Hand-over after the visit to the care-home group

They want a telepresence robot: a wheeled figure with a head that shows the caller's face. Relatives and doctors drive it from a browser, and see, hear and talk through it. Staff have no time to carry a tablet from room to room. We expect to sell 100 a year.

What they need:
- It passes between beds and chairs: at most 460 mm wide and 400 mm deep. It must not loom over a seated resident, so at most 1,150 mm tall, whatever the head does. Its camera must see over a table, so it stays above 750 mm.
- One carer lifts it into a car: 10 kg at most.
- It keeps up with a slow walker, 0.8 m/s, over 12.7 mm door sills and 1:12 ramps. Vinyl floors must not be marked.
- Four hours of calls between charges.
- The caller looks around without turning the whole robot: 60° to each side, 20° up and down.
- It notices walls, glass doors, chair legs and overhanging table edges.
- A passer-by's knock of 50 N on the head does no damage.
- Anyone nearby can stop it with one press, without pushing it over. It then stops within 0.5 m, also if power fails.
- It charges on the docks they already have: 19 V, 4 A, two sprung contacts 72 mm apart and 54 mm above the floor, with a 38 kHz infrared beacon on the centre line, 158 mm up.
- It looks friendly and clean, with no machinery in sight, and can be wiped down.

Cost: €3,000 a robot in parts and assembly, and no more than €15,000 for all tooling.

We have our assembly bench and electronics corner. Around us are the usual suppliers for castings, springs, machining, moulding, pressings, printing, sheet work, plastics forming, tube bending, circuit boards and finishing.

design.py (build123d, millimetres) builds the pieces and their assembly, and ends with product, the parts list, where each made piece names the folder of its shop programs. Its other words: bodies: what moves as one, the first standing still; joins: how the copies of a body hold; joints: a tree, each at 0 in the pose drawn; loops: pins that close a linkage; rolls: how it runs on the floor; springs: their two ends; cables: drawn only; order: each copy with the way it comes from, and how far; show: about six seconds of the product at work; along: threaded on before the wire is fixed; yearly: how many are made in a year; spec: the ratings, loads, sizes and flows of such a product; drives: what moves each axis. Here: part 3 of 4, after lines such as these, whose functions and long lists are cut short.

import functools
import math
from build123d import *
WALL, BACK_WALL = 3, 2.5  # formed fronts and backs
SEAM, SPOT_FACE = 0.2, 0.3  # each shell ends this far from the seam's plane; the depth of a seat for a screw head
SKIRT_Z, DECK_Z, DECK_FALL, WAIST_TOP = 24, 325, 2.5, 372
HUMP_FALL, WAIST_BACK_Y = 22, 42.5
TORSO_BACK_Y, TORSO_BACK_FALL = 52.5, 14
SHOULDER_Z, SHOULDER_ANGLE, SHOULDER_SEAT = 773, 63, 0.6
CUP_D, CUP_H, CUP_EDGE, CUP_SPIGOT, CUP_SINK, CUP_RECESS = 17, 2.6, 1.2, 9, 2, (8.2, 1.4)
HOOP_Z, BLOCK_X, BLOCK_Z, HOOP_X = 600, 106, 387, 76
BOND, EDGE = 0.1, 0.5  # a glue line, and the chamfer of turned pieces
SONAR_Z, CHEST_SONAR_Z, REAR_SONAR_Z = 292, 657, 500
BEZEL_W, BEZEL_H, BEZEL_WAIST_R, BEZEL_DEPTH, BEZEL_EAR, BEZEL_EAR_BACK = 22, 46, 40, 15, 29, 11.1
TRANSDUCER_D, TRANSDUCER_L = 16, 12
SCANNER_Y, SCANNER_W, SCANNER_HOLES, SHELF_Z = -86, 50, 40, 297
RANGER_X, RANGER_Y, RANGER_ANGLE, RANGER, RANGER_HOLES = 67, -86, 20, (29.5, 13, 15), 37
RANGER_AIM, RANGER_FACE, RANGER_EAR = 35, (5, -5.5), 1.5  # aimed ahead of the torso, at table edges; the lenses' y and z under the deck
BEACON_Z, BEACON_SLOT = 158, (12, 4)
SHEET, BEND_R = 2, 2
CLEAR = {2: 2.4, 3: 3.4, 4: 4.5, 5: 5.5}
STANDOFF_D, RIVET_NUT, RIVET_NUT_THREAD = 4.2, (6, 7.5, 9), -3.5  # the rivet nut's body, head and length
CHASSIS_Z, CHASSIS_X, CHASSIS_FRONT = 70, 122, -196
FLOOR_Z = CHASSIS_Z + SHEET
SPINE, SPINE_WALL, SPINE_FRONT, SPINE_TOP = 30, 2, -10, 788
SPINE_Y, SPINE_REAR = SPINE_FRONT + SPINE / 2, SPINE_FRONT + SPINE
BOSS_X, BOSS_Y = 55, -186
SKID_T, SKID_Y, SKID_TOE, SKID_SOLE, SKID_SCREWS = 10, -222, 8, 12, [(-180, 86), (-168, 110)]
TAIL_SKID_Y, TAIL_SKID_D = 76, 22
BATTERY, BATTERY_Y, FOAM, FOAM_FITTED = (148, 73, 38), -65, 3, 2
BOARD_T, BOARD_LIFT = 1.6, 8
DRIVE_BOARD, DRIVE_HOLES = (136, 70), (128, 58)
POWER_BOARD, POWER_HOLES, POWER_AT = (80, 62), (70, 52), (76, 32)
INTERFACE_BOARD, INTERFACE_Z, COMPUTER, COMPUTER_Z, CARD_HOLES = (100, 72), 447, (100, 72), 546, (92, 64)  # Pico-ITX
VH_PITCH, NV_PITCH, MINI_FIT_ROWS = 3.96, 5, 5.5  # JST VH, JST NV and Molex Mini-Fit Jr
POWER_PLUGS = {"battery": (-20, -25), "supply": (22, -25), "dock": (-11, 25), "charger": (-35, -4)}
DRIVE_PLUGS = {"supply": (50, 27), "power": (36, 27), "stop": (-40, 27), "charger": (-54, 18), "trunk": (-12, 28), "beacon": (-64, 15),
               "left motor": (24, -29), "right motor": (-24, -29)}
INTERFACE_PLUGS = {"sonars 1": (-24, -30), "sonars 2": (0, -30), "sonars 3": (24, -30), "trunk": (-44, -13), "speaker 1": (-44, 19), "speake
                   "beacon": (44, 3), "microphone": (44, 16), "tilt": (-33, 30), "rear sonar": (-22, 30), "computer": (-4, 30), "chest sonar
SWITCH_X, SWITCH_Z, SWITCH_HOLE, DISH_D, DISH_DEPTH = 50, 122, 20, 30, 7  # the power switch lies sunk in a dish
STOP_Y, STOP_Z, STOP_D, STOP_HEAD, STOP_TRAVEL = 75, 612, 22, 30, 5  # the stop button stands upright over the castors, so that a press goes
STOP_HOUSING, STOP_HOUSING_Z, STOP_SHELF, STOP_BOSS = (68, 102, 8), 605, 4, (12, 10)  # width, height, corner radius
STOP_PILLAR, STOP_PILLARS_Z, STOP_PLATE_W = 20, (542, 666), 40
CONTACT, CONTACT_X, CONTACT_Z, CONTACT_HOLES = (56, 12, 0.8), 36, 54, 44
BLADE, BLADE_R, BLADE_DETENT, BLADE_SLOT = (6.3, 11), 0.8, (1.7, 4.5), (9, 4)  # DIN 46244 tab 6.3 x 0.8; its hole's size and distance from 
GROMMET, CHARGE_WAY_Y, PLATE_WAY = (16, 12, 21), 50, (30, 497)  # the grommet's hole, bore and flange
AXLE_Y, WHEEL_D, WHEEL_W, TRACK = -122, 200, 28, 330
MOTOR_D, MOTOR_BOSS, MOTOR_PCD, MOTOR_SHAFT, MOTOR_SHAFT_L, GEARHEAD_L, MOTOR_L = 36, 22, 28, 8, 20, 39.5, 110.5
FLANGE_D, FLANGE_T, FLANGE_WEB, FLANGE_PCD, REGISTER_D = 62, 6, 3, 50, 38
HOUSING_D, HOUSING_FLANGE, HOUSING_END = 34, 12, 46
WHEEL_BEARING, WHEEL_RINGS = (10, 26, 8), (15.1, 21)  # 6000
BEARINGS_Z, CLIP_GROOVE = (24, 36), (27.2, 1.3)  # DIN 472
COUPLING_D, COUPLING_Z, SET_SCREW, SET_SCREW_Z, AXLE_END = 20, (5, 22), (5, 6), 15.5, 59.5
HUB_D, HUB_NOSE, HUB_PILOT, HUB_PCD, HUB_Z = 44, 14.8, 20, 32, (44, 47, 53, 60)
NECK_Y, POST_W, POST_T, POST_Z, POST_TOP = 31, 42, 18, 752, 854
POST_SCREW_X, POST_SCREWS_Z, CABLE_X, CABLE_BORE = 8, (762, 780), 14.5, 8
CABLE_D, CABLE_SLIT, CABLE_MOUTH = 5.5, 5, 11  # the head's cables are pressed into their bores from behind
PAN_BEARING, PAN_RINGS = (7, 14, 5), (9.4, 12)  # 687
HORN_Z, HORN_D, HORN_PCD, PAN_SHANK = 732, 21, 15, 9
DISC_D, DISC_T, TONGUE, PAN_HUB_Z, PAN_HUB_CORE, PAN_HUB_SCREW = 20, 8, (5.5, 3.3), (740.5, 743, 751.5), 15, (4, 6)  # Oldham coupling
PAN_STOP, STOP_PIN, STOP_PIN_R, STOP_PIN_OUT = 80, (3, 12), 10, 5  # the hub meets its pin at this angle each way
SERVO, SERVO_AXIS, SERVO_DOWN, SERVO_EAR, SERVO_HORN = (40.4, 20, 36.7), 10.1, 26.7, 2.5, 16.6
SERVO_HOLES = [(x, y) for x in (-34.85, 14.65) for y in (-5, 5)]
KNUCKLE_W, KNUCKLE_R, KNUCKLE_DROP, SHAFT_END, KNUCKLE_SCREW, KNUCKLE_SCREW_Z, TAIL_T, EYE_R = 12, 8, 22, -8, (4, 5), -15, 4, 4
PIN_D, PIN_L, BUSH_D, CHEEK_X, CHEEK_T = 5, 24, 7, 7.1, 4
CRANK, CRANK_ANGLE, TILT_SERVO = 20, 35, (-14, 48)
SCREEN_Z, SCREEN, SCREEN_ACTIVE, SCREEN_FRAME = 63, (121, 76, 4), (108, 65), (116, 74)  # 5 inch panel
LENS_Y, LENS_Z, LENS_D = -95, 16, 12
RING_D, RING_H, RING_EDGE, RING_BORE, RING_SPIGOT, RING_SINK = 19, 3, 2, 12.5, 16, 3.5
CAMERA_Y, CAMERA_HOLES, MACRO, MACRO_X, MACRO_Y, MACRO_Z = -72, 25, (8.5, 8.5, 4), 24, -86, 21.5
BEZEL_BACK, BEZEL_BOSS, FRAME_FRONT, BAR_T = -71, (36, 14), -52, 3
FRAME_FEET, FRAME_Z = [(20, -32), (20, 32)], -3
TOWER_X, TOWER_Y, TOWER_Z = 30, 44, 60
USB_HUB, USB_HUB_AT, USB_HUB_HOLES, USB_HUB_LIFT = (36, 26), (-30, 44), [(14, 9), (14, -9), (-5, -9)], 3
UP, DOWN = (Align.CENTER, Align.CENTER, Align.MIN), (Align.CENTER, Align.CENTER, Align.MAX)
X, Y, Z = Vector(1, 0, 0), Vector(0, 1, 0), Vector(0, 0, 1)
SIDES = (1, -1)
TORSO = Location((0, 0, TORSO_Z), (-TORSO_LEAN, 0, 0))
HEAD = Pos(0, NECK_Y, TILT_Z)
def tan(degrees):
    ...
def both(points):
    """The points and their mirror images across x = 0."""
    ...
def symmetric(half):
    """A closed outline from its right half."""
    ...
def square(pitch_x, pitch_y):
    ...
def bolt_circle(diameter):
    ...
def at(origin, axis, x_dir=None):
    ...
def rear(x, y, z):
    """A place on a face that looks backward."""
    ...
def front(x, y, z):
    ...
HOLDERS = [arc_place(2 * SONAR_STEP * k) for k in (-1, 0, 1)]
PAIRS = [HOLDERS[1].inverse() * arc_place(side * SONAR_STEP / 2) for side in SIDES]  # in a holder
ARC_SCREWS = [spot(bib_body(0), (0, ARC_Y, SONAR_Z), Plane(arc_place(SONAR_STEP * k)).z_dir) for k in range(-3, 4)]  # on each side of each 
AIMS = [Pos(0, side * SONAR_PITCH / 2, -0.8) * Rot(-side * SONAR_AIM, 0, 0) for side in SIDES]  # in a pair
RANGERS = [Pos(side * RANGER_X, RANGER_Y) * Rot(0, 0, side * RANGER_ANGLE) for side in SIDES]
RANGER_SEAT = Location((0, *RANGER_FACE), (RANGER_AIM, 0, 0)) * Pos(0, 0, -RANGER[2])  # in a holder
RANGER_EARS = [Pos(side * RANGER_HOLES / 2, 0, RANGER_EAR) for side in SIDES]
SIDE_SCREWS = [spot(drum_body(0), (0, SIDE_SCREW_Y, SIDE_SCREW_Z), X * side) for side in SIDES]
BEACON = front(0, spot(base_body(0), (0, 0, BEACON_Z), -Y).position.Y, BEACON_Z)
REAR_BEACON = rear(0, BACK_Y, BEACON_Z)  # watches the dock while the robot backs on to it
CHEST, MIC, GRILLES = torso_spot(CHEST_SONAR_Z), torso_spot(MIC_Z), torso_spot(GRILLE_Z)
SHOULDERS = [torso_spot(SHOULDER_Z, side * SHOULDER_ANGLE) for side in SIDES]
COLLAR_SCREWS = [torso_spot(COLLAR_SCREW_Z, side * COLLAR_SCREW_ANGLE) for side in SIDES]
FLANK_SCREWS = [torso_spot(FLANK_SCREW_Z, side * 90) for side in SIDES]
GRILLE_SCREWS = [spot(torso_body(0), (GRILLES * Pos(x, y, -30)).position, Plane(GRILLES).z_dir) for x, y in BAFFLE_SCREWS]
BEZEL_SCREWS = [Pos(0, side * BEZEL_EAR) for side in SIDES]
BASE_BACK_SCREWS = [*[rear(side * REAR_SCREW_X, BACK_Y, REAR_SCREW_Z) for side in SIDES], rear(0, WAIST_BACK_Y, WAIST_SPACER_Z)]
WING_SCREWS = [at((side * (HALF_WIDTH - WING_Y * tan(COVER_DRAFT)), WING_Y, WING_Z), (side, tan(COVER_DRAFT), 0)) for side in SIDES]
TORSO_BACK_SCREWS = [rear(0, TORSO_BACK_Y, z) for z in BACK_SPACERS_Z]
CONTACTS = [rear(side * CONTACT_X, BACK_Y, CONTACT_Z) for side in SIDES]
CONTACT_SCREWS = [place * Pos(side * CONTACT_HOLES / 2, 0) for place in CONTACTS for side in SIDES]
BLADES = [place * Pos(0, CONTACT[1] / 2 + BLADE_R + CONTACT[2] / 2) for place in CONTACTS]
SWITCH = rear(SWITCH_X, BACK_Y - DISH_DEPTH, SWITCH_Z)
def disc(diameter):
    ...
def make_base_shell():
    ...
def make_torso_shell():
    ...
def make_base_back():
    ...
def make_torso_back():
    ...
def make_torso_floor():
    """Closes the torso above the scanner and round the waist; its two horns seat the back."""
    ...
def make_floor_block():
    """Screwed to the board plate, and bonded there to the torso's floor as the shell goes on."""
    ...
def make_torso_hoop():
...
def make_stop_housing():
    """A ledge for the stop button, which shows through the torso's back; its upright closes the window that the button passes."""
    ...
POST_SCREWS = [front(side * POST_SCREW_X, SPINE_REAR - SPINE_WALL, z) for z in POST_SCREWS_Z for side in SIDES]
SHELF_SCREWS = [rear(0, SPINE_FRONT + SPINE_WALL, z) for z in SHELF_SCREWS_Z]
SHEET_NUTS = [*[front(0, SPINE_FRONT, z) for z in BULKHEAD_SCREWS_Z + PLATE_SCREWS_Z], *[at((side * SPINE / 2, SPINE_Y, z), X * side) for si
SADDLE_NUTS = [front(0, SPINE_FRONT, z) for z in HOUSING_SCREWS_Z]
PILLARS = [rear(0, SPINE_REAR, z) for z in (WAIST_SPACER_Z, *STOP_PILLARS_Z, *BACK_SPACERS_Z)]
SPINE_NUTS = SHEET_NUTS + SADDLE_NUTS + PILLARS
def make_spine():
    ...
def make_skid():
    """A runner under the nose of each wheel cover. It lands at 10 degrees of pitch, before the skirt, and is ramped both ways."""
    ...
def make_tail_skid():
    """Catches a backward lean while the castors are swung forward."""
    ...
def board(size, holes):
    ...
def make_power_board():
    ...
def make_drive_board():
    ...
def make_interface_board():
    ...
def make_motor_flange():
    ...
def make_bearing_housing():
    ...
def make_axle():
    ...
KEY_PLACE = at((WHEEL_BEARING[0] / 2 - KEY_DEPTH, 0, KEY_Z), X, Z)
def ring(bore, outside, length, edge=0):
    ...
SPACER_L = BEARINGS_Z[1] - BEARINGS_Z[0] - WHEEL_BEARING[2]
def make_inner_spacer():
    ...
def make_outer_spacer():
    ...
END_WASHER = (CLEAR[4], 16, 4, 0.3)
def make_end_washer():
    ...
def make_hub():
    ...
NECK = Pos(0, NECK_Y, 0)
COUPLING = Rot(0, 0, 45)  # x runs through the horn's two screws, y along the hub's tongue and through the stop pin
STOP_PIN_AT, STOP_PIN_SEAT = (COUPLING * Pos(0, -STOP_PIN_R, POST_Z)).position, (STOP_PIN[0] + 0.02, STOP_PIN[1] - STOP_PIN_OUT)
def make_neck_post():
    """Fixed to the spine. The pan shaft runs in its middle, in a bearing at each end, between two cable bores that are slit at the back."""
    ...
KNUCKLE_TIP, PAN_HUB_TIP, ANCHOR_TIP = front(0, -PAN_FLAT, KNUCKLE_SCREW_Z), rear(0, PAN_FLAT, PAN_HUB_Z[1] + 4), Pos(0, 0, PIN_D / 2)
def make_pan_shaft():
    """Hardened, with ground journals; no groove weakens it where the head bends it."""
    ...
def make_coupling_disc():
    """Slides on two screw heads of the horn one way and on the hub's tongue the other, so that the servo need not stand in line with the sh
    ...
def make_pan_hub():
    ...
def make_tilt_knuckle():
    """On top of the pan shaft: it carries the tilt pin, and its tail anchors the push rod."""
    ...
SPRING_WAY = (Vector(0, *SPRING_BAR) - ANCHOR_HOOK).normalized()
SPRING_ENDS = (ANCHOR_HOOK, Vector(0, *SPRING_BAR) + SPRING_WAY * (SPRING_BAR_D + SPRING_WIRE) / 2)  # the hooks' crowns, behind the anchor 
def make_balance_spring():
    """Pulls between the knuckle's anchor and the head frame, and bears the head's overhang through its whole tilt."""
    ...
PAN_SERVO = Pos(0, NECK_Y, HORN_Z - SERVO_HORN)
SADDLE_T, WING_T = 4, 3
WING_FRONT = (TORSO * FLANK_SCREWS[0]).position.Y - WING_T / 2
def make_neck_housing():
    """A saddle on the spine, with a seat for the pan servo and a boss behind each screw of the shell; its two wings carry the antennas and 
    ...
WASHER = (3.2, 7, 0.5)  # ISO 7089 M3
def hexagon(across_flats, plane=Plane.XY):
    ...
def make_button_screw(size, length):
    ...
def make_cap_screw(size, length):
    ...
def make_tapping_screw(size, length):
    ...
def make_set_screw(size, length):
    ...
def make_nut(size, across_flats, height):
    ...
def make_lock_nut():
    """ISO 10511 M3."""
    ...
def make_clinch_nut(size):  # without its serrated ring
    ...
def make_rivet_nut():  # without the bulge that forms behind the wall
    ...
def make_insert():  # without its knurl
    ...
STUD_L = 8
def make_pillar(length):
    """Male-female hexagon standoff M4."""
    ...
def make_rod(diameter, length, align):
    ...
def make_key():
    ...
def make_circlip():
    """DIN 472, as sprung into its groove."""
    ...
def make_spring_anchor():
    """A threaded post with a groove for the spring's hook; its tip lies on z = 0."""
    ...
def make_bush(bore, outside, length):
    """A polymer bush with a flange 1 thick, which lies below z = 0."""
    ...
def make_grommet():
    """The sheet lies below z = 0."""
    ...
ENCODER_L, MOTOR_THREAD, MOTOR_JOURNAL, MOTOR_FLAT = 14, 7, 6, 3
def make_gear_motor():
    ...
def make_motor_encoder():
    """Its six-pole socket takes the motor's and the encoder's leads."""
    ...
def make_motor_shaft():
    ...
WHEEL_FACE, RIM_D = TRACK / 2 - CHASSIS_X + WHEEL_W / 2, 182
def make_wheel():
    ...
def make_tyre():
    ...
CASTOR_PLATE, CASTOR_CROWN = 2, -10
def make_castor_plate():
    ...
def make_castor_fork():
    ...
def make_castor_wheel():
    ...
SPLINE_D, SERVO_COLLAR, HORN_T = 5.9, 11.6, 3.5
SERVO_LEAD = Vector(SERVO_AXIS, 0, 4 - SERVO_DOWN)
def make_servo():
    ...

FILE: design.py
def servo_horn(outline, holes):
    """A servo's output with the aluminium horn that is screwed on its spline."""
    with BuildPart() as horn:
        extrude(Pos(0, 0, SERVO_HORN) * outline, amount=-HORN_T)
        revolve(turned([(0, SERVO_COLLAR - 4), (SPLINE_D, SERVO_COLLAR - 4), (SPLINE_D, SERVO_COLLAR + 0.4), (8.6, SERVO_COLLAR + 0.4), (8.6, SERVO_HORN), (0, SERVO_HORN)]), Axis.Z)
        with Locations(*holes):
            Hole(1.5)
    return horn.part


def make_servo_disc():
    return servo_horn(disc(HORN_D), bolt_circle(HORN_PCD))


def make_servo_arm():
    with BuildSketch() as arm:
        SlotCenterPoint((TAIL[0] / 2, TAIL[1] / 2), TAIL, 8)
    return servo_horn(arm.sketch, [TAIL])


BALL_D, BALL_W, ROD_END_L, ROD_END_THREAD, PUSH_ROD_L = 7.94, 6, 21, 10, 25


def make_rod_end():
    with BuildPart() as body:
        Cylinder(6, 4.5, rotation=(90, 0, 0))
        with Locations((0, 0, -ROD_END_L)):
            Cylinder(3.25, ROD_END_L - 5, align=UP)
            extrude(hexagon(7, Plane.XY.offset(-ROD_END_L)), amount=3)
            Cylinder(1.5, ROD_END_THREAD, align=UP, mode=Mode.SUBTRACT)
        Sphere(BALL_D / 2 + 0.03, mode=Mode.SUBTRACT)
    return body.part


def make_rod_end_ball():
    with BuildPart() as ball:
        Sphere(BALL_D / 2)
        Box(BALL_D, BALL_W, BALL_D, mode=Mode.INTERSECT)
        Cylinder(1.5, BALL_D, rotation=(90, 0, 0), mode=Mode.SUBTRACT)
    return ball.part


# ======== Bought: electrics


def make_battery():
    with BuildPart() as pack:
        Box(*BATTERY, align=UP)
        fillet(pack.edges().filter_by(Axis.X), 4)
    return pack.part


SCANNER_BASE, SCANNER_RING, SCANNER_H = 44, 9, 70


def make_scanner_base():
    with BuildPart() as base:
        Box(SCANNER_W, SCANNER_W, SCANNER_BASE, align=UP)
        fillet(base.edges().filter_by(Axis.Z), 3)
        chamfer(base.faces().sort_by(Axis.Z)[-1].edges(), 1.5)
        with Locations(*[(x, y - SCANNER_Y) for x, y in SCANNER_SCREWS]):
            Cylinder(1.5, 6, align=UP, mode=Mode.SUBTRACT)
    return base.part


def make_scanner_collar():
    with BuildPart() as collar:
        with BuildSketch(Plane.XY.offset(SCANNER_BASE)):
            RectangleRounded(SCANNER_W, SCANNER_W, 14)
        extrude(amount=SCANNER_RING)
    return collar.part


def make_scanner_window():
    with BuildPart() as dome:
        with Locations((0, 0, SCANNER_BASE + SCANNER_RING)):
            Cone(20, 21.5, SCANNER_H - SCANNER_BASE - SCANNER_RING, align=UP)
    return dome.part


def make_ranger():
    with BuildPart() as ranger:
        Box(*RANGER, align=UP)
        with BuildSketch():
            SlotCenterToCenter(RANGER_HOLES, 7.5)
            with GridLocations(RANGER_HOLES, 0, 2, 1):
                Circle(1.6, mode=Mode.SUBTRACT)
        extrude(amount=RANGER_EAR)
        with Locations(*both([(9.5, 0, RANGER[2])])):
            Cylinder(3.5, 1, mode=Mode.SUBTRACT)
    return ranger.part


TRANSDUCER_PINS = 4


def make_transducer():
    with BuildPart() as can:
        Cylinder(TRANSDUCER_D / 2, TRANSDUCER_L, align=DOWN)
        Cylinder(TRANSDUCER_D / 2 - 1.2, 0.6, align=DOWN, mode=Mode.SUBTRACT)
        with Locations(*both([(5, 0, -TRANSDUCER_L)])):
            Cylinder(0.5, TRANSDUCER_PINS, align=DOWN)
    return can.part


BEACON_DEPTH = 8


def make_beacon_receiver():
    with BuildPart() as receiver:
        with BuildSketch(Plane.XY.offset(-1.2)):
            RectangleRounded(BEACON_SLOT[0] - BOND, BEACON_SLOT[1] - BOND, 1.85)
        extrude(amount=1.2 - BEACON_DEPTH)
        with Locations((0, 0, -BEACON_DEPTH)):
            Box(16, 8, 3, align=DOWN)
    return receiver.part


MIC_L = 7


def make_microphone():
    with BuildPart() as boot:
        Cylinder(6, MIC_L, align=DOWN)
        Cylinder(1.5, 1, align=DOWN, mode=Mode.SUBTRACT)
        with Locations(*both([(1.3, 0, -MIC_L)])):
            Cylinder(0.3, 3, align=DOWN)
    return boot.part


SPEAKER_RIM, SPEAKER_BASKET, SPEAKER_DEPTH = 2, 18, 32


def make_speaker():
    """Its gasket's face lies on z = 0."""
    with BuildPart() as speaker:
        with BuildSketch():
            RectangleRounded(52, 52, 5)
            with Locations(*SPEAKER_HOLES):
                Circle(CLEAR[3] / 2, mode=Mode.SUBTRACT)
        extrude(amount=-SPEAKER_RIM)
        revolve(turned([(0, 0), (47, 0), (47, -SPEAKER_RIM), (40, -SPEAKER_BASKET), (34, -SPEAKER_BASKET), (34, -21), (40, -21), (40, -29), (38, -29), (38, -SPEAKER_DEPTH), (0, -SPEAKER_DEPTH)]), Axis.Z)
        revolve(turned([(0, 0), (44, 0), (17, -13), (0, -10)]), Axis.Z, mode=Mode.SUBTRACT)
        with Locations((21, 0, -SPEAKER_BASKET + 1)):
            Box(8, 10, 1.5)  # solder tags
    return speaker.part


def make_computer():
    with BuildPart() as computer:
        add(board(COMPUTER, CARD_HOLES))
        with Locations(*[(x, 0, BOARD_T) for x in (-45, 45)]):
            Box(8, 50, 9, align=UP)  # sockets
    return computer.part


def make_heat_sink():
    with BuildPart() as sink:
        with Locations((0, 0, BOARD_T)):
            Box(68, 56, 4, align=UP)
            with GridLocations(6, 0, 12, 1):
                Box(1.4, 56, 18, align=UP)
    return sink.part


SCREEN_GLASS, SCREEN_BOARD, SCREEN_SOCKET = 3, (90, 50, 7), (34, -8)


def make_screen():
    """Its cover glass enters the bezel's window."""
    with BuildPart() as screen:
        Box(*SCREEN, align=DOWN)
        Box(SCREEN_ACTIVE[0] + 0.6, SCREEN_ACTIVE[1] + 0.6, SCREEN_GLASS, align=UP)
    return screen.part


def make_screen_driver():
    with BuildPart() as driver:
        with Locations((0, 0, -SCREEN[2])):
            Box(*SCREEN_BOARD[:2], BOARD_T, align=DOWN)
            with Locations(SCREEN_SOCKET):
                Box(14, 10, SCREEN_BOARD[2], align=DOWN)  # USB socket
    return driver.part


def make_camera():
    """A board with an M12 fisheye lens; the board's front lies on z = 0."""
    reach = CAMERA_Y - LENS_Y + RING_H
    with BuildPart() as camera:
        with BuildSketch():
            with Locations((0, 1.5)):
                RectangleRounded(CAMERA_HOLES + 5, 13, 1)
            with Locations(*both([(CAMERA_HOLES / 2, 2)])):
                Circle(CLEAR[2] / 2, mode=Mode.SUBTRACT)
        extrude(amount=-BOARD_T)
        Box(14, 13, 8, align=UP)
        with BuildSketch(Plane.XZ):
            with BuildLine():
                barrel = Polyline((0, reach + 2.5), (0, 0), (LENS_D / 2, 0), (LENS_D / 2, reach))
                RadiusArc(barrel @ 1, barrel @ 0, -8.45)
            make_face()
        revolve(axis=Axis.Z)
    return camera.part


def make_macro_camera():
    with BuildPart() as camera:
        Box(*MACRO, align=DOWN)
        Cylinder(1.1, 3, align=UP)
    return camera.part


CAMERA_BRIDGE, USB_SOCKET_H = (30, 9, 3), 5
USB_PORTS = {"computer": (6, 0), "camera": (-14, -8), "bridge": (-14, 0), "screen": (-14, 8)}


def make_camera_bridge():
    """Turns the close-focus module's flex into a USB camera."""
    with BuildPart() as bridge:
        Box(*CAMERA_BRIDGE, align=UP)
    return bridge.part


def make_usb_hub():
    with BuildPart() as hub:
        with BuildSketch():
            RectangleRounded(*USB_HUB, 2)
            with Locations(*USB_HUB_HOLES):
                Circle(CLEAR[2] / 2, mode=Mode.SUBTRACT)
        extrude(amount=BOARD_T)
        for name, (x, y) in USB_PORTS.items():
            with Locations((x, y, BOARD_T)):
                Box(*((6, 12) if name == "computer" else (4, 7)), USB_SOCKET_H, align=UP)
    return hub.part


ANTENNA, ANTENNA_X, ANTENNA_Z = (14, 50, 0.4), 46, 718


def make_antenna():
    with BuildPart() as film:
        Box(*ANTENNA, align=DOWN)
    return film.part


ROCKER_R, ROCKER_TIP, SWITCH_DEPTH, SWITCH_TABS = 8.3, 10, 22, [(0, -3.5), (0, 3.5)]


def make_switch():
    body = SWITCH_HOLE / 2 - 0.15
    with BuildPart() as switch:
        Cylinder(11.5, 2, align=UP)
        chamfer(rims(switch, (23, 2)), 0.8)
        Cylinder(body, 14, align=DOWN)
        with BuildSketch(Plane.XZ):
            Polygon(*symmetric([(body - 0.2, -13), (body + 0.8, -BACK_WALL - 0.4), (body + 0.15, -BACK_WALL)]), align=None)  # sprung wings
        extrude(amount=2.5, both=True)
        Sphere(ROCKER_R + 0.2, mode=Mode.SUBTRACT)
        with Locations(*[(x, y, -SWITCH_DEPTH) for x, y in SWITCH_TABS]):
            Box(4.8, 0.8, 9, align=UP)
    return switch.part


def make_rocker():
    with BuildPart() as rocker:
        Sphere(ROCKER_R)
        with Locations(Rot(ROCKER_TIP, 0, 0)):
            Box(20, 20, 7, mode=Mode.INTERSECT)
    return rocker.part


STOP_COLLAR, STOP_RISE, STOP_NECK, STOP_DEEP, STOP_BLOCK, STOP_TERMINAL = (29.5, 11), 39, 13, 47, (10, 38), (13, 39)


def make_stop_body():
    """The panel's front is z = 0."""
    with BuildPart() as body:
        Cylinder(STOP_COLLAR[0] / 2, STOP_COLLAR[1], align=UP)
        fillet(rims(body, STOP_COLLAR), 1.2)
        Cylinder(STOP_D / 2, STOP_NECK, align=DOWN)
        with Locations((0, 0, STOP_COLLAR[1])):
            Cylinder(9.15, 2 * STOP_TRAVEL + 2, mode=Mode.SUBTRACT)  # the button's stem slides here
    return body.part


def make_stop_button():
    with BuildPart() as button:
        revolve(turned([(0, STOP_COLLAR[1] - 0.8), (18, STOP_COLLAR[1] - 0.8), (18, 20), (STOP_HEAD, 20), (STOP_HEAD, STOP_RISE), (0, STOP_RISE)]), Axis.Z)
        fillet(rims(button, (STOP_HEAD, STOP_RISE)), 9.5)
        fillet(rims(button, (STOP_HEAD, 20)), 1.5)
    return button.part


def make_stop_nut():
    with BuildPart() as nut:
        Cylinder(14.5, 6, align=UP)
        with PolarLocations(14.5, 12):
            Hole(1.45)
        Hole(STOP_D / 2)
    return nut.part


def make_stop_contacts():
    """A coupling and two contact blocks; the wires go in at the blocks' ends."""
    width, length = STOP_BLOCK
    with BuildPart() as contacts:
        with BuildSketch(Plane.XY.offset(-STOP_NECK)):
            RectangleRounded(STOP_COLLAR[0], STOP_COLLAR[0], 2)
        extrude(amount=-6)
        with Locations((0, 0, -STOP_DEEP)):
            with GridLocations(width, 0, 2, 1):
                Box(width - 0.3, length, STOP_DEEP - STOP_NECK - 6, align=UP)
        with Locations((0, 0, -STOP_TERMINAL[1])):
            with GridLocations(width, length, 2, 2):
                Box(4.5, length - 2 * STOP_TERMINAL[0], 4.5, mode=Mode.SUBTRACT)
    return contacts.part


# ======== Where the small pieces stand


def out(places, distance):
    """The places, moved along their own z."""
    return [place * Pos(0, 0, distance) for place in places]


def behind(places, distance):
    """The places, moved back along their own z and turned to look the other way."""
    return [place * Pos(0, 0, -distance) * Rot(180, 0, 0) for place in places]


def level(points, z):
    return [Pos(x, y, z) for x, y in points]


def on(places, spots):
    """The spots (places or x, y) in each of the places."""
    return [place * (s if isinstance(s, Location) else Pos(*s)) for place in places for s in spots]


FEET = level(FOOT_SCREWS, FLOOR_Z)
CASTOR_NUTS = level(CASTOR_SCREWS, FLOOR_Z)
BOSSES = level(both([(BOSS_X, BOSS_Y)]), FLOOR_Z)
SKIDS = [at((x, 0, 0), X, Y) for x in (CHASSIS_X, -CHASSIS_X - SKID_T)]
TAIL_SKID = Pos(0, TAIL_SKID_Y, CHASSIS_Z)
HATCH_BOLTS = level(HATCH_SCREWS, FLOOR_Z)
GROMMETS = [Pos(0, CHARGE_WAY_Y, FLOOR_Z), *out(on([UPRIGHT], both([PLATE_WAY])), SHEET)]
DRIVE_CARD = BRIDGE * Pos(0, 0, BOARD_LIFT)
BRIDGE_STANDOFFS = on([BRIDGE], square(*DRIVE_HOLES))
CARD_LIFT = 10
CARD_STANDOFFS = on([UPRIGHT], CARD_SCREWS)
POWER_STANDOFFS, POWER_CARD = on([CHASSIS], POWER_SCREWS), CHASSIS * Pos(*POWER_AT, CARD_LIFT)
INTERFACE_CARD, COMPUTER_CARD = (UPRIGHT * Pos(0, z, CARD_LIFT) for z in (INTERFACE_Z, COMPUTER_Z))
RANGER_HOLDERS = out(on([Location((0, 0, DECK_Z), (DECK_FALL, 0, 0))], RANGERS), -WALL - BOND)
RANGER_PLACES = on(RANGER_HOLDERS, [RANGER_SEAT])
SCANNER = Pos(0, SCANNER_Y, SHELF_Z)
SONAR_BEZELS = [TORSO * CHEST, STOP_PLATE * Pos(0, REAR_SONAR_Z, SHEET + BEZEL_EAR_BACK)]
STOP = Location((0, STOP_Y, STOP_Z), (0, 0, 90))
TRANSDUCERS = on(on(HOLDERS, PAIRS) + SONAR_BEZELS, AIMS)
SPEAKER_PLACES = on([TORSO * GRILLES], SPEAKERS)
CUPS = out(on([TORSO], SHOULDERS), -SHOULDER_SEAT)
TORSO_FIXINGS = [rear(x, SPINE_FRONT - SHEET, z) for x, z in TORSO_SCREWS]
MIC_PLACE = TORSO * MIC * Pos(0, 0, -WALL - BOND)
ANTENNAS = [rear(side * ANTENNA_X, WING_FRONT, ANTENNA_Z) for side in SIDES]
PAN_BEARINGS = [NECK * Pos(0, 0, z) for z in (POST_Z, POST_TOP - PAN_BEARING[2])]
TILT_SERVO_AT = HEAD * TILT_SERVO_PLACE
LINK_X = TAIL_FACE + 0.5 + BALL_W / 2
LINK_ENDS = [(HEAD * Pos(LINK_X, *TAIL)).position, (HEAD * Pos(LINK_X, TAIL[0] + TILT_SERVO[0], TAIL[1] + TILT_SERVO[1])).position]
LINK_WAY = (LINK_ENDS[1] - LINK_ENDS[0]).normalized()
ROD_ENDS = [at(end, LINK_WAY * -side, X.cross(LINK_WAY)) for end, side in zip(LINK_ENDS, SIDES)]
BALL_SCREWS = [at(end, X) for end in LINK_ENDS]
SCREEN_PLACE = HEAD * front(0, BEZEL_BACK, SCREEN_Z)
CAMERA_PLACE = HEAD * front(0, CAMERA_Y, LENS_Z)
MACRO_PLACE = HEAD * front(MACRO_X, MACRO_Y, MACRO_Z)
CAMERA_BRIDGE_PLACE = HEAD * rear(10, BEZEL_BACK + SCREEN[2] + BOARD_T, SCREEN_Z - 20)
USB_HUB_ON = HEAD * USB_HUB_PLACE

if __name__ == "__main__":
    clinch_4, clinch_5, insert, shell_boss, floor_block = make_clinch_nut(4), make_clinch_nut(5), make_insert(), make_shell_boss(), make_floor_block()
    castor_plate, castor_fork, castor_wheel = make_castor_plate(), make_castor_fork(), make_castor_wheel()
    gear_motor, motor_encoder, motor_shaft, motor_flange = make_gear_motor(), make_motor_encoder(), make_motor_shaft(), make_motor_flange()
    bearing_housing, axle, inner_spacer, outer_spacer, circlip = make_bearing_housing(), make_axle(), make_inner_spacer(), make_outer_spacer(), make_circlip()
    wheel_inner, wheel_outer = ring(WHEEL_BEARING[0], WHEEL_RINGS[0], WHEEL_BEARING[2]), ring(WHEEL_RINGS[0] + 0.1, *WHEEL_BEARING[1:], 0.3)
    pan_inner, pan_outer = ring(PAN_BEARING[0], PAN_RINGS[0], PAN_BEARING[2]), ring(PAN_RINGS[0] + 0.1, *PAN_BEARING[1:], 0.15)
    hub, key, wheel, tyre, end_washer, axle_screw = make_hub(), make_key(), make_wheel(), make_tyre(), make_end_washer(), make_set_screw(*SET_SCREW)
    short_standoff, long_standoff, long_pillar = ring(3, STANDOFF_D, BOARD_LIFT), ring(3, STANDOFF_D, CARD_LIFT), make_pillar(TORSO_BACK_Y - BACK_WALL - SPINE_REAR)
    sonar_bezel, transducer, ranger, speaker = make_sonar_bezel(), make_transducer(), make_ranger(), make_speaker()
    ranger_holder, shoulder_cup, charge_contact, beacon_receiver, antenna = make_ranger_holder(), make_shoulder_cup(), make_charge_contact(), make_beacon_receiver(), make_antenna()
    servo, bush, rod_end, rod_end_ball, washer = make_servo(), make_bush(PIN_D, BUSH_D, CHEEK_T), make_rod_end(), make_rod_end_ball(), ring(*WASHER)
    rivet_nut, grommet, skid, stop_pillar = make_rivet_nut(), make_grommet(), make_skid(), make_pillar(STOP_PILLAR)
    contact_nut, jam_nut = make_lock_nut(), make_nut(3, 5.5, 1.5)
    assembly = Compound(children=[
        CHASSIS * make_chassis(),  # Chassis
        *[place * clinch_5 for place in CASTOR_NUTS],  # Castor nut
        *[place * clinch_4 for place in behind(FEET + DRIVE_BOLTS, SHEET) + behind(BASE_BACK_SCREWS[:2], BACK_WALL + SHEET) + behind(SKID_BOLTS, SHEET) + HATCH_BOLTS[:2]],  # Chassis nut
        *[place * castor_plate for place in CASTORS],  # Castor plate
        *[place * castor_fork for place in CASTORS],  # Castor fork
        *[place * castor_wheel for place in CASTORS],  # Castor wheel
        *[place * make_button_screw(5, 8) for place in behind(CASTOR_NUTS, SHEET + CASTOR_PLATE)],  # Castor screw
        *[place * skid for place in SKIDS],  # Skid
        *[place * make_button_screw(4, 16) for place in out(SKID_BOLTS, SKID_T)],  # Skid screw
        TAIL_SKID * make_tail_skid(),  # Tail skid
        TAIL_SKID * Pos(0, 0, SHEET) * make_button_screw(5, 16),  # Tail skid screw
        *[place * gear_motor for place in DRIVES],  # Gear motor
        *[place * motor_encoder for place in DRIVES],  # Motor encoder
        *[place * motor_shaft for place in DRIVES],  # Motor shaft
        *[place * motor_flange for place in DRIVES],  # Motor flange
        *[place * make_cap_screw(3, 8) for place in out(on(DRIVES, bolt_circle(MOTOR_PCD)), FLANGE_WEB)],  # Motor screw
        *[place * bearing_housing for place in DRIVES],  # Bearing housing
        *[drive * Pos(0, 0, z) * wheel_outer for drive in DRIVES for z in BEARINGS_Z],  # Wheel bearing outer
        *[drive * Pos(0, 0, z) * wheel_inner for drive in DRIVES for z in BEARINGS_Z],  # Wheel bearing inner
        *[place * outer_spacer for place in out(DRIVES, BEARINGS_Z[1] - SPACER_L)],  # Outer spacer
        *[place * inner_spacer for place in out(DRIVES, BEARINGS_Z[1] - SPACER_L)],  # Inner spacer
        *[place * circlip for place in out(DRIVES, BEARINGS_Z[0] - 1.2)],  # Circlip
        *[place * axle for place in DRIVES],  # Axle
        *[drive * at((MOTOR_FLAT + SET_SCREW[1], 0, SET_SCREW_Z), X) * axle_screw for drive in DRIVES],  # Axle set screw
        *[place * make_cap_screw(4, 20) for place in out(DRIVE_BOLTS, HOUSING_FLANGE)],  # Drive bolt
        *[drive * KEY_PLACE * key for drive in DRIVES],  # Key
        *[place * hub for place in DRIVES],  # Hub
        *[place * end_washer for place in out(DRIVES, HUB_Z[3])],  # End washer
        *[place * make_button_screw(4, 12) for place in out(DRIVES, HUB_Z[3] + END_WASHER[2])],  # End screw
        *[place * wheel for place in DRIVES],  # Wheel
        *[place * tyre for place in DRIVES],  # Tyre
        *[place * make_button_screw(4, 10) for place in out(on(DRIVES, bolt_circle(HUB_PCD)), WHEEL_FACE)],  # Wheel screw
        Location() * make_spine(),  # Spine
        *[place * rivet_nut for place in SPINE_NUTS],  # Rivet nut
        GUSSET * make_left_gusset(),  # Left gusset
        at((-SPINE / 2, 0, 0), -X, -Y) * make_right_gusset(),  # Right gusset
        UPRIGHT * make_bulkhead(),  # Bulkhead
        *[place * clinch_4 for place in behind(SIDE_SCREWS, WALL + SHEET) + behind(WING_SCREWS, WING_WALL + SHEET) + out(HATCH_BOLTS[2:], SHEET)],  # Bulkhead nut
        *[place * make_button_screw(4, 8) for place in out(FEET, SHEET)],  # Foot screw
        *[place * make_button_screw(4, 12) for place in out(SHEET_NUTS, SHEET)],  # Spine screw
        *[place * make_button_screw(4, 16) for place in out(SADDLE_NUTS, SADDLE_T)],  # Saddle screw
        Pos(0, BATTERY_Y, CHASSIS_Z) * make_battery(),  # Battery
        CHASSIS * Pos(0, 0, -SHEET) * make_battery_hatch(),  # Battery hatch
        *[place * make_button_screw(4, 10) for place in behind(HATCH_BOLTS, 2 * SHEET)],  # Hatch screw
        BRIDGE * Pos(0, 0, -FOAM) * make_battery_pad(),  # Battery pad
        BRIDGE * make_battery_bridge(),  # Battery bridge
        *[place * short_standoff for place in BRIDGE_STANDOFFS],  # Bridge standoff
        DRIVE_CARD * make_drive_board(),  # Drive board
        POWER_CARD * make_power_board(),  # Power board
        *[place * make_button_screw(3, 6) for place in out(BRIDGE_STANDOFFS, BOARD_LIFT + BOARD_T) + out(CARD_STANDOFFS + POWER_STANDOFFS, CARD_LIFT + BOARD_T)],  # Board screw
        SHELF * make_scanner_shelf(),  # Scanner shelf
        *[place * clinch_4 for place in behind(SHELF_SCREWS, SPINE_WALL + SHEET)],  # Shelf nut
        *[place * make_cap_screw(4, 8) for place in SHELF_SCREWS],  # Shelf screw
        SCANNER * make_scanner_base(),  # Scanner base
        SCANNER * make_scanner_collar(),  # Scanner collar
        SCANNER * make_scanner_window(),  # Scanner window
        *[place * make_button_screw(3, 6) for place in behind(level(SCANNER_SCREWS, SHELF_Z), SHEET)],  # Scanner screw
        Location() * make_base_shell(),  # Base shell
        *[place * ranger_holder for place in RANGER_HOLDERS],  # Ranger holder
        *[place * ranger for place in RANGER_PLACES],  # Ranger
        *[place * make_tapping_screw(2.9, 9.5) for place in behind(on(RANGER_PLACES, RANGER_EARS), RANGER_EAR)],  # Ranger screw
        *[Pos(side * BOSS_X, 0, 0) * shell_boss for side in SIDES],  # Shell boss
        *[place * insert for place in behind(BOSSES, 0) + TORSO_FIXINGS + out(on([TORSO], SHOULDERS), -WALL - 1)],  # Insert
        HOLDERS[0] * make_right_sonar_holder(),  # Right sonar holder
        HOLDERS[1] * make_middle_sonar_holder(),  # Middle sonar holder
        HOLDERS[2] * make_left_sonar_holder(),  # Left sonar holder
        *[place * transducer for place in TRANSDUCERS],  # Transducer
        *[place * make_tapping_screw(2.2, 9.5) for place in ARC_SCREWS + on([TORSO], GRILLE_SCREWS) + on(SONAR_BEZELS[:1], BEZEL_SCREWS) + on([TORSO], COLLAR_SCREWS)],  # Trim screw
        *[place * make_tapping_screw(2.9, 9.5) for place in on([TORSO], FLANK_SCREWS)],  # Flank screw
        *[place * beacon_receiver for place in (BEACON, REAR_BEACON)],  # Beacon receiver
        *[place * make_button_screw(4, 8) for place in behind(BOSSES, SHEET) + SIDE_SCREWS + out(TORSO_FIXINGS, SHEET)],  # Shell screw
        UPRIGHT * make_board_plate(),  # Board plate
        *[place * long_standoff for place in CARD_STANDOFFS + POWER_STANDOFFS],  # Standoff
        *[place * grommet for place in GROMMETS],  # Grommet
        INTERFACE_CARD * make_interface_board(),  # Interface board
        COMPUTER_CARD * make_computer(),  # Computer
        COMPUTER_CARD * make_heat_sink(),  # Computer heat sink
        Location() * make_neck_housing(),  # Neck housing
        PAN_SERVO * servo,  # Pan servo
        PAN_SERVO * make_servo_disc(),  # Pan horn
        *[place * make_tapping_screw(2.9, 9.5) for place in out(on([PAN_SERVO], SERVO_HOLES), SERVO_EAR) + behind(on([TILT_SERVO_AT], SERVO_HOLES), 0)],  # Servo screw
        NECK * make_pan_shaft(),  # Pan shaft
        *[NECK * place * make_cap_screw(3, 4) for place in level(bolt_circle(HORN_PCD)[::2], HORN_Z)],  # Horn screw

        NECK * COUPLING * Pos(0, 0, HORN_Z) * make_coupling_disc(),  # Coupling disc
        NECK * COUPLING * make_pan_hub(),  # Pan hub
        NECK * PAN_HUB_TIP * Pos(0, 0, PAN_HUB_SCREW[1]) * make_set_screw(*PAN_HUB_SCREW),  # Pan hub screw
        NECK * make_neck_post(),  # Neck post
        *[place * pan_outer for place in PAN_BEARINGS],  # Pan bearing outer
        *[place * pan_inner for place in PAN_BEARINGS],  # Pan bearing inner
        NECK * Pos(STOP_PIN_AT - Z * STOP_PIN_OUT) * make_rod(*STOP_PIN, UP),  # Stop pin
        *[place * make_cap_screw(3, 10) for place in POST_SCREWS],  # Post screw
        HEAD * make_tilt_knuckle(),  # Tilt knuckle
        HEAD * KNUCKLE_TIP * Pos(0, 0, KNUCKLE_SCREW[1]) * make_set_screw(*KNUCKLE_SCREW),  # Knuckle set screw
        HEAD * ANCHOR_TIP * make_spring_anchor(),  # Spring anchor
        HEAD * at(SPRING_ENDS[0], SPRING_WAY, X) * make_balance_spring(),  # Balance spring
        HEAD * at((-PIN_L / 2, 0, 0), X) * make_rod(PIN_D, PIN_L, UP),  # Tilt pin
        *[HEAD * at((side * CHEEK_X, 0, 0), X * side) * bush for side in SIDES],  # Tilt bush
        HEAD * make_head_frame(),  # Head frame
        TILT_SERVO_AT * servo,  # Tilt servo
        TILT_SERVO_AT * make_servo_arm(),  # Tilt horn
        *[place * rod_end for place in ROD_ENDS],  # Rod end
        *[place * rod_end_ball for place in ROD_ENDS],  # Rod end ball
        at((LINK_ENDS[0] + LINK_ENDS[1] + LINK_WAY * PUSH_ROD_L) / 2, LINK_WAY) * make_rod(3, PUSH_ROD_L, DOWN),  # Push rod
        *[place * jam_nut for place in behind(ROD_ENDS, ROD_END_L)],  # Jam nut
        *[place * washer for place in behind(BALL_SCREWS, BALL_W / 2)],  # Ball washer
        *[place * make_button_screw(3, 10) for place in out(BALL_SCREWS, BALL_W / 2)],  # Ball screw
        HEAD * make_screen_bezel(),  # Screen bezel
        SCREEN_PLACE * make_screen(),  # Screen
        SCREEN_PLACE * make_screen_driver(),  # Screen driver
        CAMERA_PLACE * make_camera(),  # Camera
        *[place * make_tapping_screw(2.2, 6.5) for place in behind(on([CAMERA_PLACE], both([(CAMERA_HOLES / 2, 2)])), BOARD_T)],  # Camera screw
        MACRO_PLACE * make_macro_camera(),  # Close-focus camera
        CAMERA_BRIDGE_PLACE * make_camera_bridge(),  # Camera bridge
        USB_HUB_ON * make_usb_hub(),  # USB hub
        *[place * make_tapping_screw(2.2, 6.5) for place in out(on([USB_HUB_ON], USB_HUB_HOLES), BOARD_T)],  # USB hub screw
        HEAD * front(0, LENS_Y, LENS_Z) * make_camera_ring(),  # Camera ring
        HEAD * make_head_underside(),  # Head underside
        HEAD * make_head_shell(),  # Head shell
        HEAD * CAP * make_head_cap(),  # Head cap
        *[HEAD * place * make_tapping_screw(2.9, 9.5) for place in out(BEZEL_BOSSES, BAR_T) + behind(level(both(FRAME_FEET), FRAME_Z) + level(TOWERS, TOWER_Z), 3)],  # Head screw
        *[HEAD * place * make_tapping_screw(2.2, 9.5) for place in out(LUGS, BAR_T)],  # Lug screw
        TORSO * make_torso_shell(),  # Torso shell
        TORSO * make_torso_floor(),  # Torso floor
        *[Pos(side * BLOCK_X, 0, 0) * floor_block for side in SIDES],  # Floor block
        Location() * make_torso_hoop(),  # Torso hoop
        *[place * sonar_bezel for place in SONAR_BEZELS],  # Sonar bezel
        TORSO * GRILLES * make_speaker_baffle(),  # Speaker baffle
        *[place * speaker for place in SPEAKER_PLACES],  # Speaker
        *[place * make_tapping_screw(2.9, 9.5) for place in behind(on(SPEAKER_PLACES, SPEAKER_HOLES), SPEAKER_RIM)],  # Speaker screw
        MIC_PLACE * make_microphone(),  # Microphone
        *[place * shoulder_cup for place in CUPS],  # Shoulder cup
        *[place * make_button_screw(4, 10) for place in out(CUPS, CUP_H - CUP_RECESS[1])],  # Shoulder screw
        PILLARS[0] * make_pillar(WAIST_BACK_Y - BACK_WALL - SPINE_REAR),  # Waist pillar
        *[place * stop_pillar for place in PILLARS[1:3]],  # Stop pillar
        *[place * long_pillar for place in PILLARS[3:]],  # Back pillar
        STOP_PLATE * make_stop_plate(),  # Stop plate
        *[place * make_button_screw(4, 8) for place in out(PILLARS[1:3], STOP_PILLAR + SHEET)],  # Stop plate screw
        *[place * make_tapping_screw(2.2, 6.5) for place in behind(on(SONAR_BEZELS[1:], BEZEL_SCREWS), BEZEL_EAR_BACK + SHEET)],  # Sonar screw
        Location() * make_stop_housing(),  # Stop housing
        *[place * make_tapping_screw(2.9, 9.5) for place in behind(STOP_SCREWS, SHEET)],  # Stop housing screw
        STOP * make_stop_body(),  # Stop body
        STOP * make_stop_button(),  # Stop button
        *[place * make_stop_nut() for place in behind([STOP], STOP_SHELF)],  # Stop nut
        STOP * make_stop_contacts(),  # Stop contacts
        Location() * make_base_back(),  # Base back
        SWITCH * make_switch(),  # Switch
        SWITCH * make_rocker(),  # Power rocker
        *[place * charge_contact for place in CONTACTS],  # Charge contact
        *[place * make_button_screw(3, 10) for place in out(CONTACT_SCREWS, CONTACT[2])],  # Contact screw
        *[place * washer for place in behind(CONTACT_SCREWS, BACK_WALL)],  # Contact washer
        *[place * contact_nut for place in behind(CONTACT_SCREWS, BACK_WALL + WASHER[2])],  # Contact nut
        TORSO * make_torso_back(),  # Torso back
        *[place * antenna for place in ANTENNAS],  # Antenna
        *[place * make_button_screw(4, 8) for place in BASE_BACK_SCREWS + WING_SCREWS + out(TORSO_BACK_SCREWS, -SPOT_FACE)],  # Back screw
    ])


# Supply: the pack, 14.8 V 10 Ah (12 to 16.8 V), with its thermistor on a third core, plugs into the power board: a 10 A fuse, and a BQ24610 charger with a power path.
#   The dock gives 19 V 4 A. On it the robot runs from the dock, and the pack is parted from the load and charged at 3 A to 16.8 V, between 0 and 45 C; the charge ends at 0.5 A or after 7.7 hours.
#   Off the dock the contacts are dead. A five-core lead gives the drive board the pack's temperature and the charger's state. The rails lie behind the power switch:
#   Computer rail, the supply's voltage, 1.3 A behind a 3 A fuse: the wide-input computer, through the trunk and the interface board, which talks to it over USB.
#     One USB port feeds the scanner. A twin-port header, 5 V 1 A, feeds the hub in the head through the left head cable; on the hub hang screen, camera and the close-focus camera's bridge, 0.8 A in all.
#   5 V 3 A converter: both microcontrollers, brake relays, encoders, rangers, both beacon receivers and the speakers' amplifier; a 3.3 V regulator behind it feeds the microphone and its amplifier.
#   Drive rail, the supply's voltage, 8 A peak, with a 22 V suppressor, behind the stop button's first contact, so that the button cuts all four drives:
#     two DRV8871 bridges, limited to 2.9 A and pulsed down to 12 V; one six-core lead to each motor and its encoder;
#     two 6 V 3 A converters, one for each servo, which the interface board pulses; the right head cable is the tilt servo's lead in a sleeve.
#   Brake relays, 5 V 90 mA, behind the button's second contact and an output of the drive board's controller. When the button, the power switch or the watchdog drops them,
#     each wheel motor is taken off its bridge and closed through 10 ohm, which stops the robot without lifting its castors, and is shorted half a second later.
#   Each board's ground meets the frame at one plated mounting hole.
#   The sixteen transducers hang on the interface board's multiplexer, a twin lead each. The antennas plug into the computer.
# The pack's lead has an in-line plug and slack to let it down through the hatch. The leads of the base's back have loops, and are plugged in while it stands 120 mm off.
# The two-way plugs of supply (JST VH), power switch (JST NV) and dock (Mini-Fit Jr) fit only their own sockets; so do the three-way plugs of servos (JST XH) and infrared sensors (JST PH).
# Each lead ends in a keyed plug, or in a ferrule or a sprung 6.3 or 4.8 receptacle at the stop button, a contact or the switch, and is tied to the spine or the head frame; plugs, terminals and ties are left out


def lead(diameter, *corners, finish="black rubber", head_from=99):
    """A cable along straight runs between corners, bent at four diameters; from corner head_from on it lies in the head."""
    points = [Vector(p) for p in corners]
    ways = [(b - a).normalized() for a, b in zip(points, points[1:])]
    stops = [(0, points[0], ways[0])]
    for k in range(1, len(ways)):
        setback = 4 * diameter * tan(ways[k - 1].get_angle(ways[k]) / 2)
        stops += [(k, points[k] - ways[k - 1] * setback, ways[k - 1]), (k, points[k] + ways[k] * setback, ways[k])]
    stops.append((len(ways), points[-1], ways[-1]))
    stops = [stop for stop, after in zip(stops, stops[1:]) if (after[1] - stop[1]).dot(stop[2]) > 0.5] + stops[-1:]
    return {"d": diameter, "finish": finish, "through": [["head" if k >= head_from else "frame", [round(v, 1) for v in p], [round(v, 3) for v in d]] for k, p, d in stops]}


def off(place, start, reach, x=0, y=0):
    """The first two corners of a cable that leaves a place along its z."""
    return [(place * Pos(x, y, z)).position for z in (start, start + reach)]


def power_plug(name, reach):
    return off(POWER_CARD, BOARD_T, reach, *POWER_PLUGS[name])[::-1]


def drive_plug(name, reach):
    return off(DRIVE_CARD, BOARD_T, reach, *DRIVE_PLUGS[name])[::-1]


def interface_plug(name, reach, along=0):
    x, y = INTERFACE_PLUGS[name]
    return off(INTERFACE_CARD, BOARD_T, reach, x + along, y)[::-1]


def through_waist(x, y, name, reach, along=0):
    """Up from under the scanner's shelf to a socket of the interface board."""
    corner, end = interface_plug(name, reach, along)
    return [(x, y, 262), (x, y, 376), (corner.X, corner.Y, 400), corner, end]


def behind_plate(x, name, reach):
    """From behind the board plate through a grommet, and round into a socket."""
    corner, end = interface_plug(name, reach)
    return [(x, 8, PLATE_WAY[1]), (x, corner.Y, PLATE_WAY[1]), corner, end]


def sonar_lead(k):
    side, rank = (-1, k) if k < 6 else (1, 11 - k)
    start, corner = off(TRANSDUCERS[k], -TRANSDUCER_L - TRANSDUCER_PINS, -9)
    drop = Vector(corner.X + (k % 2) * 2, corner.Y, 262)
    return lead(1.6, start, corner, drop, *through_waist(side * (56 - 2 * rank), -26, f"sonars {k // 4 + 1}", 19, 4 * (k % 4) - 6), finish="grey plastic")


def neck_run(side):
    """Up through a bore of the post."""
    return [(side * 56, NECK_Y, 690), (side * 56, NECK_Y, HORN_Z), (side * CABLE_X, NECK_Y, HORN_Z), (side * CABLE_X, NECK_Y, POST_TOP - 2)]


def head_loop(run, *stops):
    """The cable goes on from the post through an arc of the underside, and lies in the head as a free loop through stops (point, direction).
    The loop is about 115 long, and keeps a radius of three diameters at every corner of pan and tilt."""
    return run | {"through": run["through"] + [["head", [round(v, 1) for v in (HEAD * Pos(point)).position], [round(v, 3) for v in Vector(way).normalized()]] for point, way in stops]}


def usb_port(name, reach):
    return off(USB_HUB_ON, BOARD_T + USB_SOCKET_H, reach, *USB_PORTS[name])[::-1]


def cables():
    computer = lambda x, y, z: (COMPUTER_CARD * Pos(x, y, BOARD_T + z)).position
    head = lambda *point: (HEAD * Pos(*point)).position
    edge = (70, BATTERY_Y + BATTERY[1] / 2 - 1.2, CHASSIS_Z + BATTERY[2] - 1.2)
    runs = [lead(4, edge, Vector(edge) + (0, 30, 20), (98, 26, 190), *power_plug("battery", 108.4), finish="red plastic"),
            lead(4, *power_plug("supply", 133.4)[::-1], *drive_plug("supply", 95.4), finish="red plastic")]
    rise, (top, end) = power_plug("charger", 123.4)[::-1], drive_plug("charger", 85.4)
    runs.append(lead(3, *rise, (top.X, rise[1].Y, top.Z), top, end))
    for side, hand, blade in zip(SIDES, ("left", "right"), BLADES):
        socket = (side * (CHASSIS_X - MOTOR_L - 2.2), AXLE_Y, WHEEL_D / 2 + MOTOR_D / 2 - 2)
        runs.append(lead(3.5, socket, (socket[0], AXLE_Y, 148), *drive_plug(f"{hand} motor", 28.4)))
        top, end = (point - X * side * MINI_FIT_ROWS / 2 for point in power_plug("dock", 80 - 2 * side))
        start, corner = off(blade, -BLADE_R - BLADE[1], -14)
        runs.append(lead(2, start, corner, (3 * side, CHARGE_WAY_Y, corner.Z), (3 * side, CHARGE_WAY_Y, top.Z), top, end, finish="yellow plastic"))
    for side, (x, y), colour in zip(SIDES, SWITCH_TABS, ("red plastic", "orange plastic")):
        start, corner = off(SWITCH, -SWITCH_DEPTH, -24, x, y)
        top, end = (point - X * side * NV_PITCH / 2 for point in drive_plug("power", 120))
        runs.append(lead(2.4, start, corner + X * y, (top.X, corner.Y, top.Z), top, end, finish=colour))
        for block, diameter, lane, drop, pin in ((-1, 2.4, 26, 32, 1), (1, 1.6, 29.5, 27, -1)):  # the drive rail, the brake relays
            terminal = (STOP * Pos(block * STOP_BLOCK[0] / 2, -side * STOP_TERMINAL[0], -STOP_TERMINAL[1])).position
            top, end = (point + X * (pin + side / 2) * VH_PITCH for point in drive_plug("stop", 50))
            corners = [(side * lane, terminal.Y, terminal.Z), (side * lane, drop, terminal.Z), (side * lane, drop, 310), (top.X, drop, 240)]
            runs.append(lead(diameter, terminal, *corners, top, end, finish=colour if block < 0 else "blue plastic"))
    top, end = drive_plug("beacon", 115)
    runs.append(lead(2, *off(REAR_BEACON, -BEACON_DEPTH - 3, -20), (top.X, 45, top.Z), top, end))
    top, end = drive_plug("trunk", 50)
    runs.append(lead(5, end, top, (-66, -26, 230), (-66, -26, 350), (-44, -48, 400), *interface_plug("trunk", 26.4)))
    runs += [sonar_lead(k) for k in range(12)]
    for k, (side, ranger) in enumerate(zip(SIDES, RANGER_PLACES), 1):
        (start, corner), plug = off(ranger, 0, -12), interface_plug(f"ranger {k}", 28 + 3 * k)
        runs.append(lead(2, start, corner, (side * 49, -37, corner.Z), (side * 49, -37, 376), (plug[0].X, plug[0].Y, 410), *plug))
    runs.append(lead(2, *off(BEACON, -BEACON_DEPTH - 3, -30), (60, -90, 230), *through_waist(60, -26, "beacon", 37)))
    runs.append(lead(3.5, (14, SCANNER_Y + SCANNER_W / 2, SHELF_Z + 9), (14, -36, SHELF_Z + 9), (14, -36, 340), (68, -26, 400), computer(68, -12, 4.5), computer(49, -12, 4.5)))
    for k, speaker in enumerate(SPEAKER_PLACES, 1):
        for side, colour in zip(SIDES, ("red plastic", "black plastic")):
            plug = [point + Z * side for point in interface_plug(f"speaker {k}", 33)]
            runs.append(lead(1.6, *off(speaker, -SPEAKER_BASKET, -20, 23.5, 3 * side), *plug, finish=colour))
    runs.append(lead(2, *off(MIC_PLACE, -MIC_L - 3, -10), (44, -36, 680), (44, -48, 600), *interface_plug("microphone", 26.4)))
    for k in (0, 1):
        start, corner = off(TRANSDUCERS[12 + k], -TRANSDUCER_L - TRANSDUCER_PINS, -12)
        runs.append(lead(1.6, start, corner, (38 + 2 * k, -46, 610), (38 + 2 * k, -46, 505), *interface_plug("chest sonar", 24.4, 4 * k - 2), finish="grey plastic"))
        start, corner = off(TRANSDUCERS[14 + k], -TRANSDUCER_L - TRANSDUCER_PINS, -9)
        x = 1 - PLATE_WAY[0] - 2 * k
        runs.append(lead(1.6, start, corner, (x, 23, PLATE_WAY[1]), *behind_plate(x, "rear sonar", 19), finish="grey plastic"))
    start = (PAN_SERVO * Pos(SERVO_LEAD)).position
    runs.append(lead(2.5, start, (PLATE_WAY[0], NECK_Y, start.Z), (PLATE_WAY[0], 8, 600), *behind_plate(PLATE_WAY[0], "pan", 19)))
    runs.append(lead(3, *interface_plug("computer", 26)[::-1], computer(-45, -62, 26), computer(-45, -46, 4.5), computer(-45, -25, 4.5)))
    for side, antenna in zip(SIDES, ANTENNAS):
        tip = (antenna * Pos(0, -ANTENNA[1] / 2 + 4, -ANTENNA[2])).position
        runs.append(lead(1.2, computer(side * 42, 25, 2), computer(side * 42, 74, 2), (tip.X, -20, tip.Z), tip))
    socket = (USB_HUB_PLACE * Pos(*USB_PORTS["computer"], BOARD_T + USB_SOCKET_H)).position
    runs.append(head_loop(lead(CABLE_D, computer(46, 25, 5), computer(46, 84, 5), *neck_run(1)), ((49, -5, 22), (0.1, -0.5, 0.85)), (socket, -X)))
    socket = (TILT_SERVO_PLACE * Pos(SERVO_LEAD)).position
    runs.append(head_loop(lead(CABLE_D, *interface_plug("tilt", 34)[::-1], (-48, -42, 620), *neck_run(-1)), ((-38, 26, 22), (-0.25, 0.1, 0.95)), (socket, -Y)))
    runs.append(lead(2, (SCREEN_PLACE * Pos(*SCREEN_SOCKET, -SCREEN[2] - SCREEN_BOARD[2])).position, *usb_port("screen", 13), head_from=0))
    runs.append(lead(1.6, *off(CAMERA_PLACE, -BOARD_T, -8), head(26, -58, 26), *usb_port("camera", 12), head_from=0))
    runs.append(lead(1.6, *off(CAMERA_BRIDGE_PLACE, CAMERA_BRIDGE[2], 6, -12), head(36, -54, 44), *usb_port("bridge", 15), head_from=0))
    socket = (CAMERA_BRIDGE_PLACE * Pos(-12, -CAMERA_BRIDGE[1] / 2, CAMERA_BRIDGE[2] / 2)).position
    runs.append(lead(0.5, *off(MACRO_PLACE, -MACRO[2], -18), socket, finish="brown plastic", head_from=0))
    return runs


# ======== The product


def copies(name, *numbers):
    return [f"{name}-{k}" for k in numbers]


def span(name, first, last):
    return copies(name, *range(first, last + 1))


def xyz(vector):
    return [round(v, 3) for v in vector]


def way(place):
    return xyz(Plane(place).z_dir)


def put(names, direction=Z, travel=40):
    return {"put": [names] if isinstance(names, str) else names, "from": xyz(direction), "travel": travel}


def each(names, places, travel=20):
    """One step for each copy, which comes along the z of its place."""
    return [put(name, way(place), travel) for name, place in zip(names, places)]


def path(name, *points):
    return {"put": [name], "path": [list(p) for p in points]}


def group(name, *steps):
    return {"group": name, "steps": [{"put": steps[0]}, *steps[1:]]}


def made(folder, material, finish, **more):
    return {"folder": folder, "material": material, "finish": finish, **more}


def unit(name, material, finish, grams, **more):
    return {"bought": name, "material": material, "finish": finish, "grams": grams, **more}


def female(size, pitch, points, start, end):
    return [{"male": False, "d": size, "pitch": pitch, "from": [*xyz(p), start], "to": [*xyz(p), end]} for p in points]


def pillar(length, grams):
    threads = [{"male": True, "d": 4, "pitch": 0.7, "from": [0, 0, 0], "to": [0, 0, -STUD_L]}, *female(4, 0.7, [(0, 0)], length, length - STUD_L)]
    return unit(f"brass hexagon pillar M4 x {length}, male-female", "brass", "brass", grams, threads=threads)


def hinge(name, parent, child, place, **more):
    return {"name": name, "type": "hinge", "on": parent, "moves": child, "at": xyz(place.position), "axis": way(place), **more}


HANDS = ("left", "right")  # the robot's own: left is +x
SHEET_METAL, BAR_METAL, STAINLESS, SHAFT_STEEL = "aluminium 5052-H32", "aluminium 6061-T6", "stainless steel 303", "stainless steel 420"
WHITE, BLACK, GREY = "white plastic", "black plastic", "#2c2d30 plastic"
MOTOR = "planetary gear motor 36 mm, 12 V, 110 rpm, 1.5 N m, 2 A, with encoder"
CASTOR = "swivel castor, top plate 60 x 60, 50 x 20 rubber, 40 kg"
DRIVE_WHEEL = "drive wheel 200 x 28, non-marking tyre, pilot 20, 4 holes on 32"
SERVO_NAME = "standard servo 40 x 20, metal gears, aluminium horn, 6 V 2 A, 1 N m"
ROD_END = "female rod end M3, right-hand, bore 3, 2.4 kN"
LASER = "laser scanner 50 x 50 x 70, 240 deg, 5 V 2.5 W, USB"
PC = "Pico-ITX computer 100 x 72 with wireless card and heat sink, input 9 to 36 V, 9 W"
LCD = "5 inch USB display 800 x 480 with driver board, 5 V 2 W"
ROCKER_SWITCH = "round rocker switch, hole 20, on-off, 10 A 250 V"
EMERGENCY_STOP = "emergency stop button 22 mm, 30 mm head, twist release, 2 NC, 10 A"
BRIGHT_SCREWS = ("Shoulder screw", "Shell screw", "Contact screw")
SONAR_HOLDERS = ("Right sonar holder-1", "Middle sonar holder-1", "Left sonar holder-1")
SMALL_BEARING = "ball bearing 687-2Z, 7 x 14 x 5"

PIECES = {
    "Base shell": made("base_shell", "ABS", WHITE),
    "Base back": made("base_back", "ABS", BLACK),
    "Torso shell": made("torso_shell", "ABS", WHITE),
    "Torso back": made("torso_back", "ABS", BLACK),
    "Torso floor": made("torso_floor", "ABS", WHITE),
    "Floor block": made("floor_block", "PA12", WHITE),
    "Torso hoop": made("torso_hoop", "PA12", WHITE),
    "Shell boss": made("shell_boss", "PA12", WHITE),
    "Right sonar holder": made("right_sonar_holder", "PA12", GREY),
    "Middle sonar holder": made("middle_sonar_holder", "PA12", GREY),
    "Left sonar holder": made("left_sonar_holder", "PA12", GREY),
    "Sonar bezel": made("sonar_bezel", "PA12", GREY),
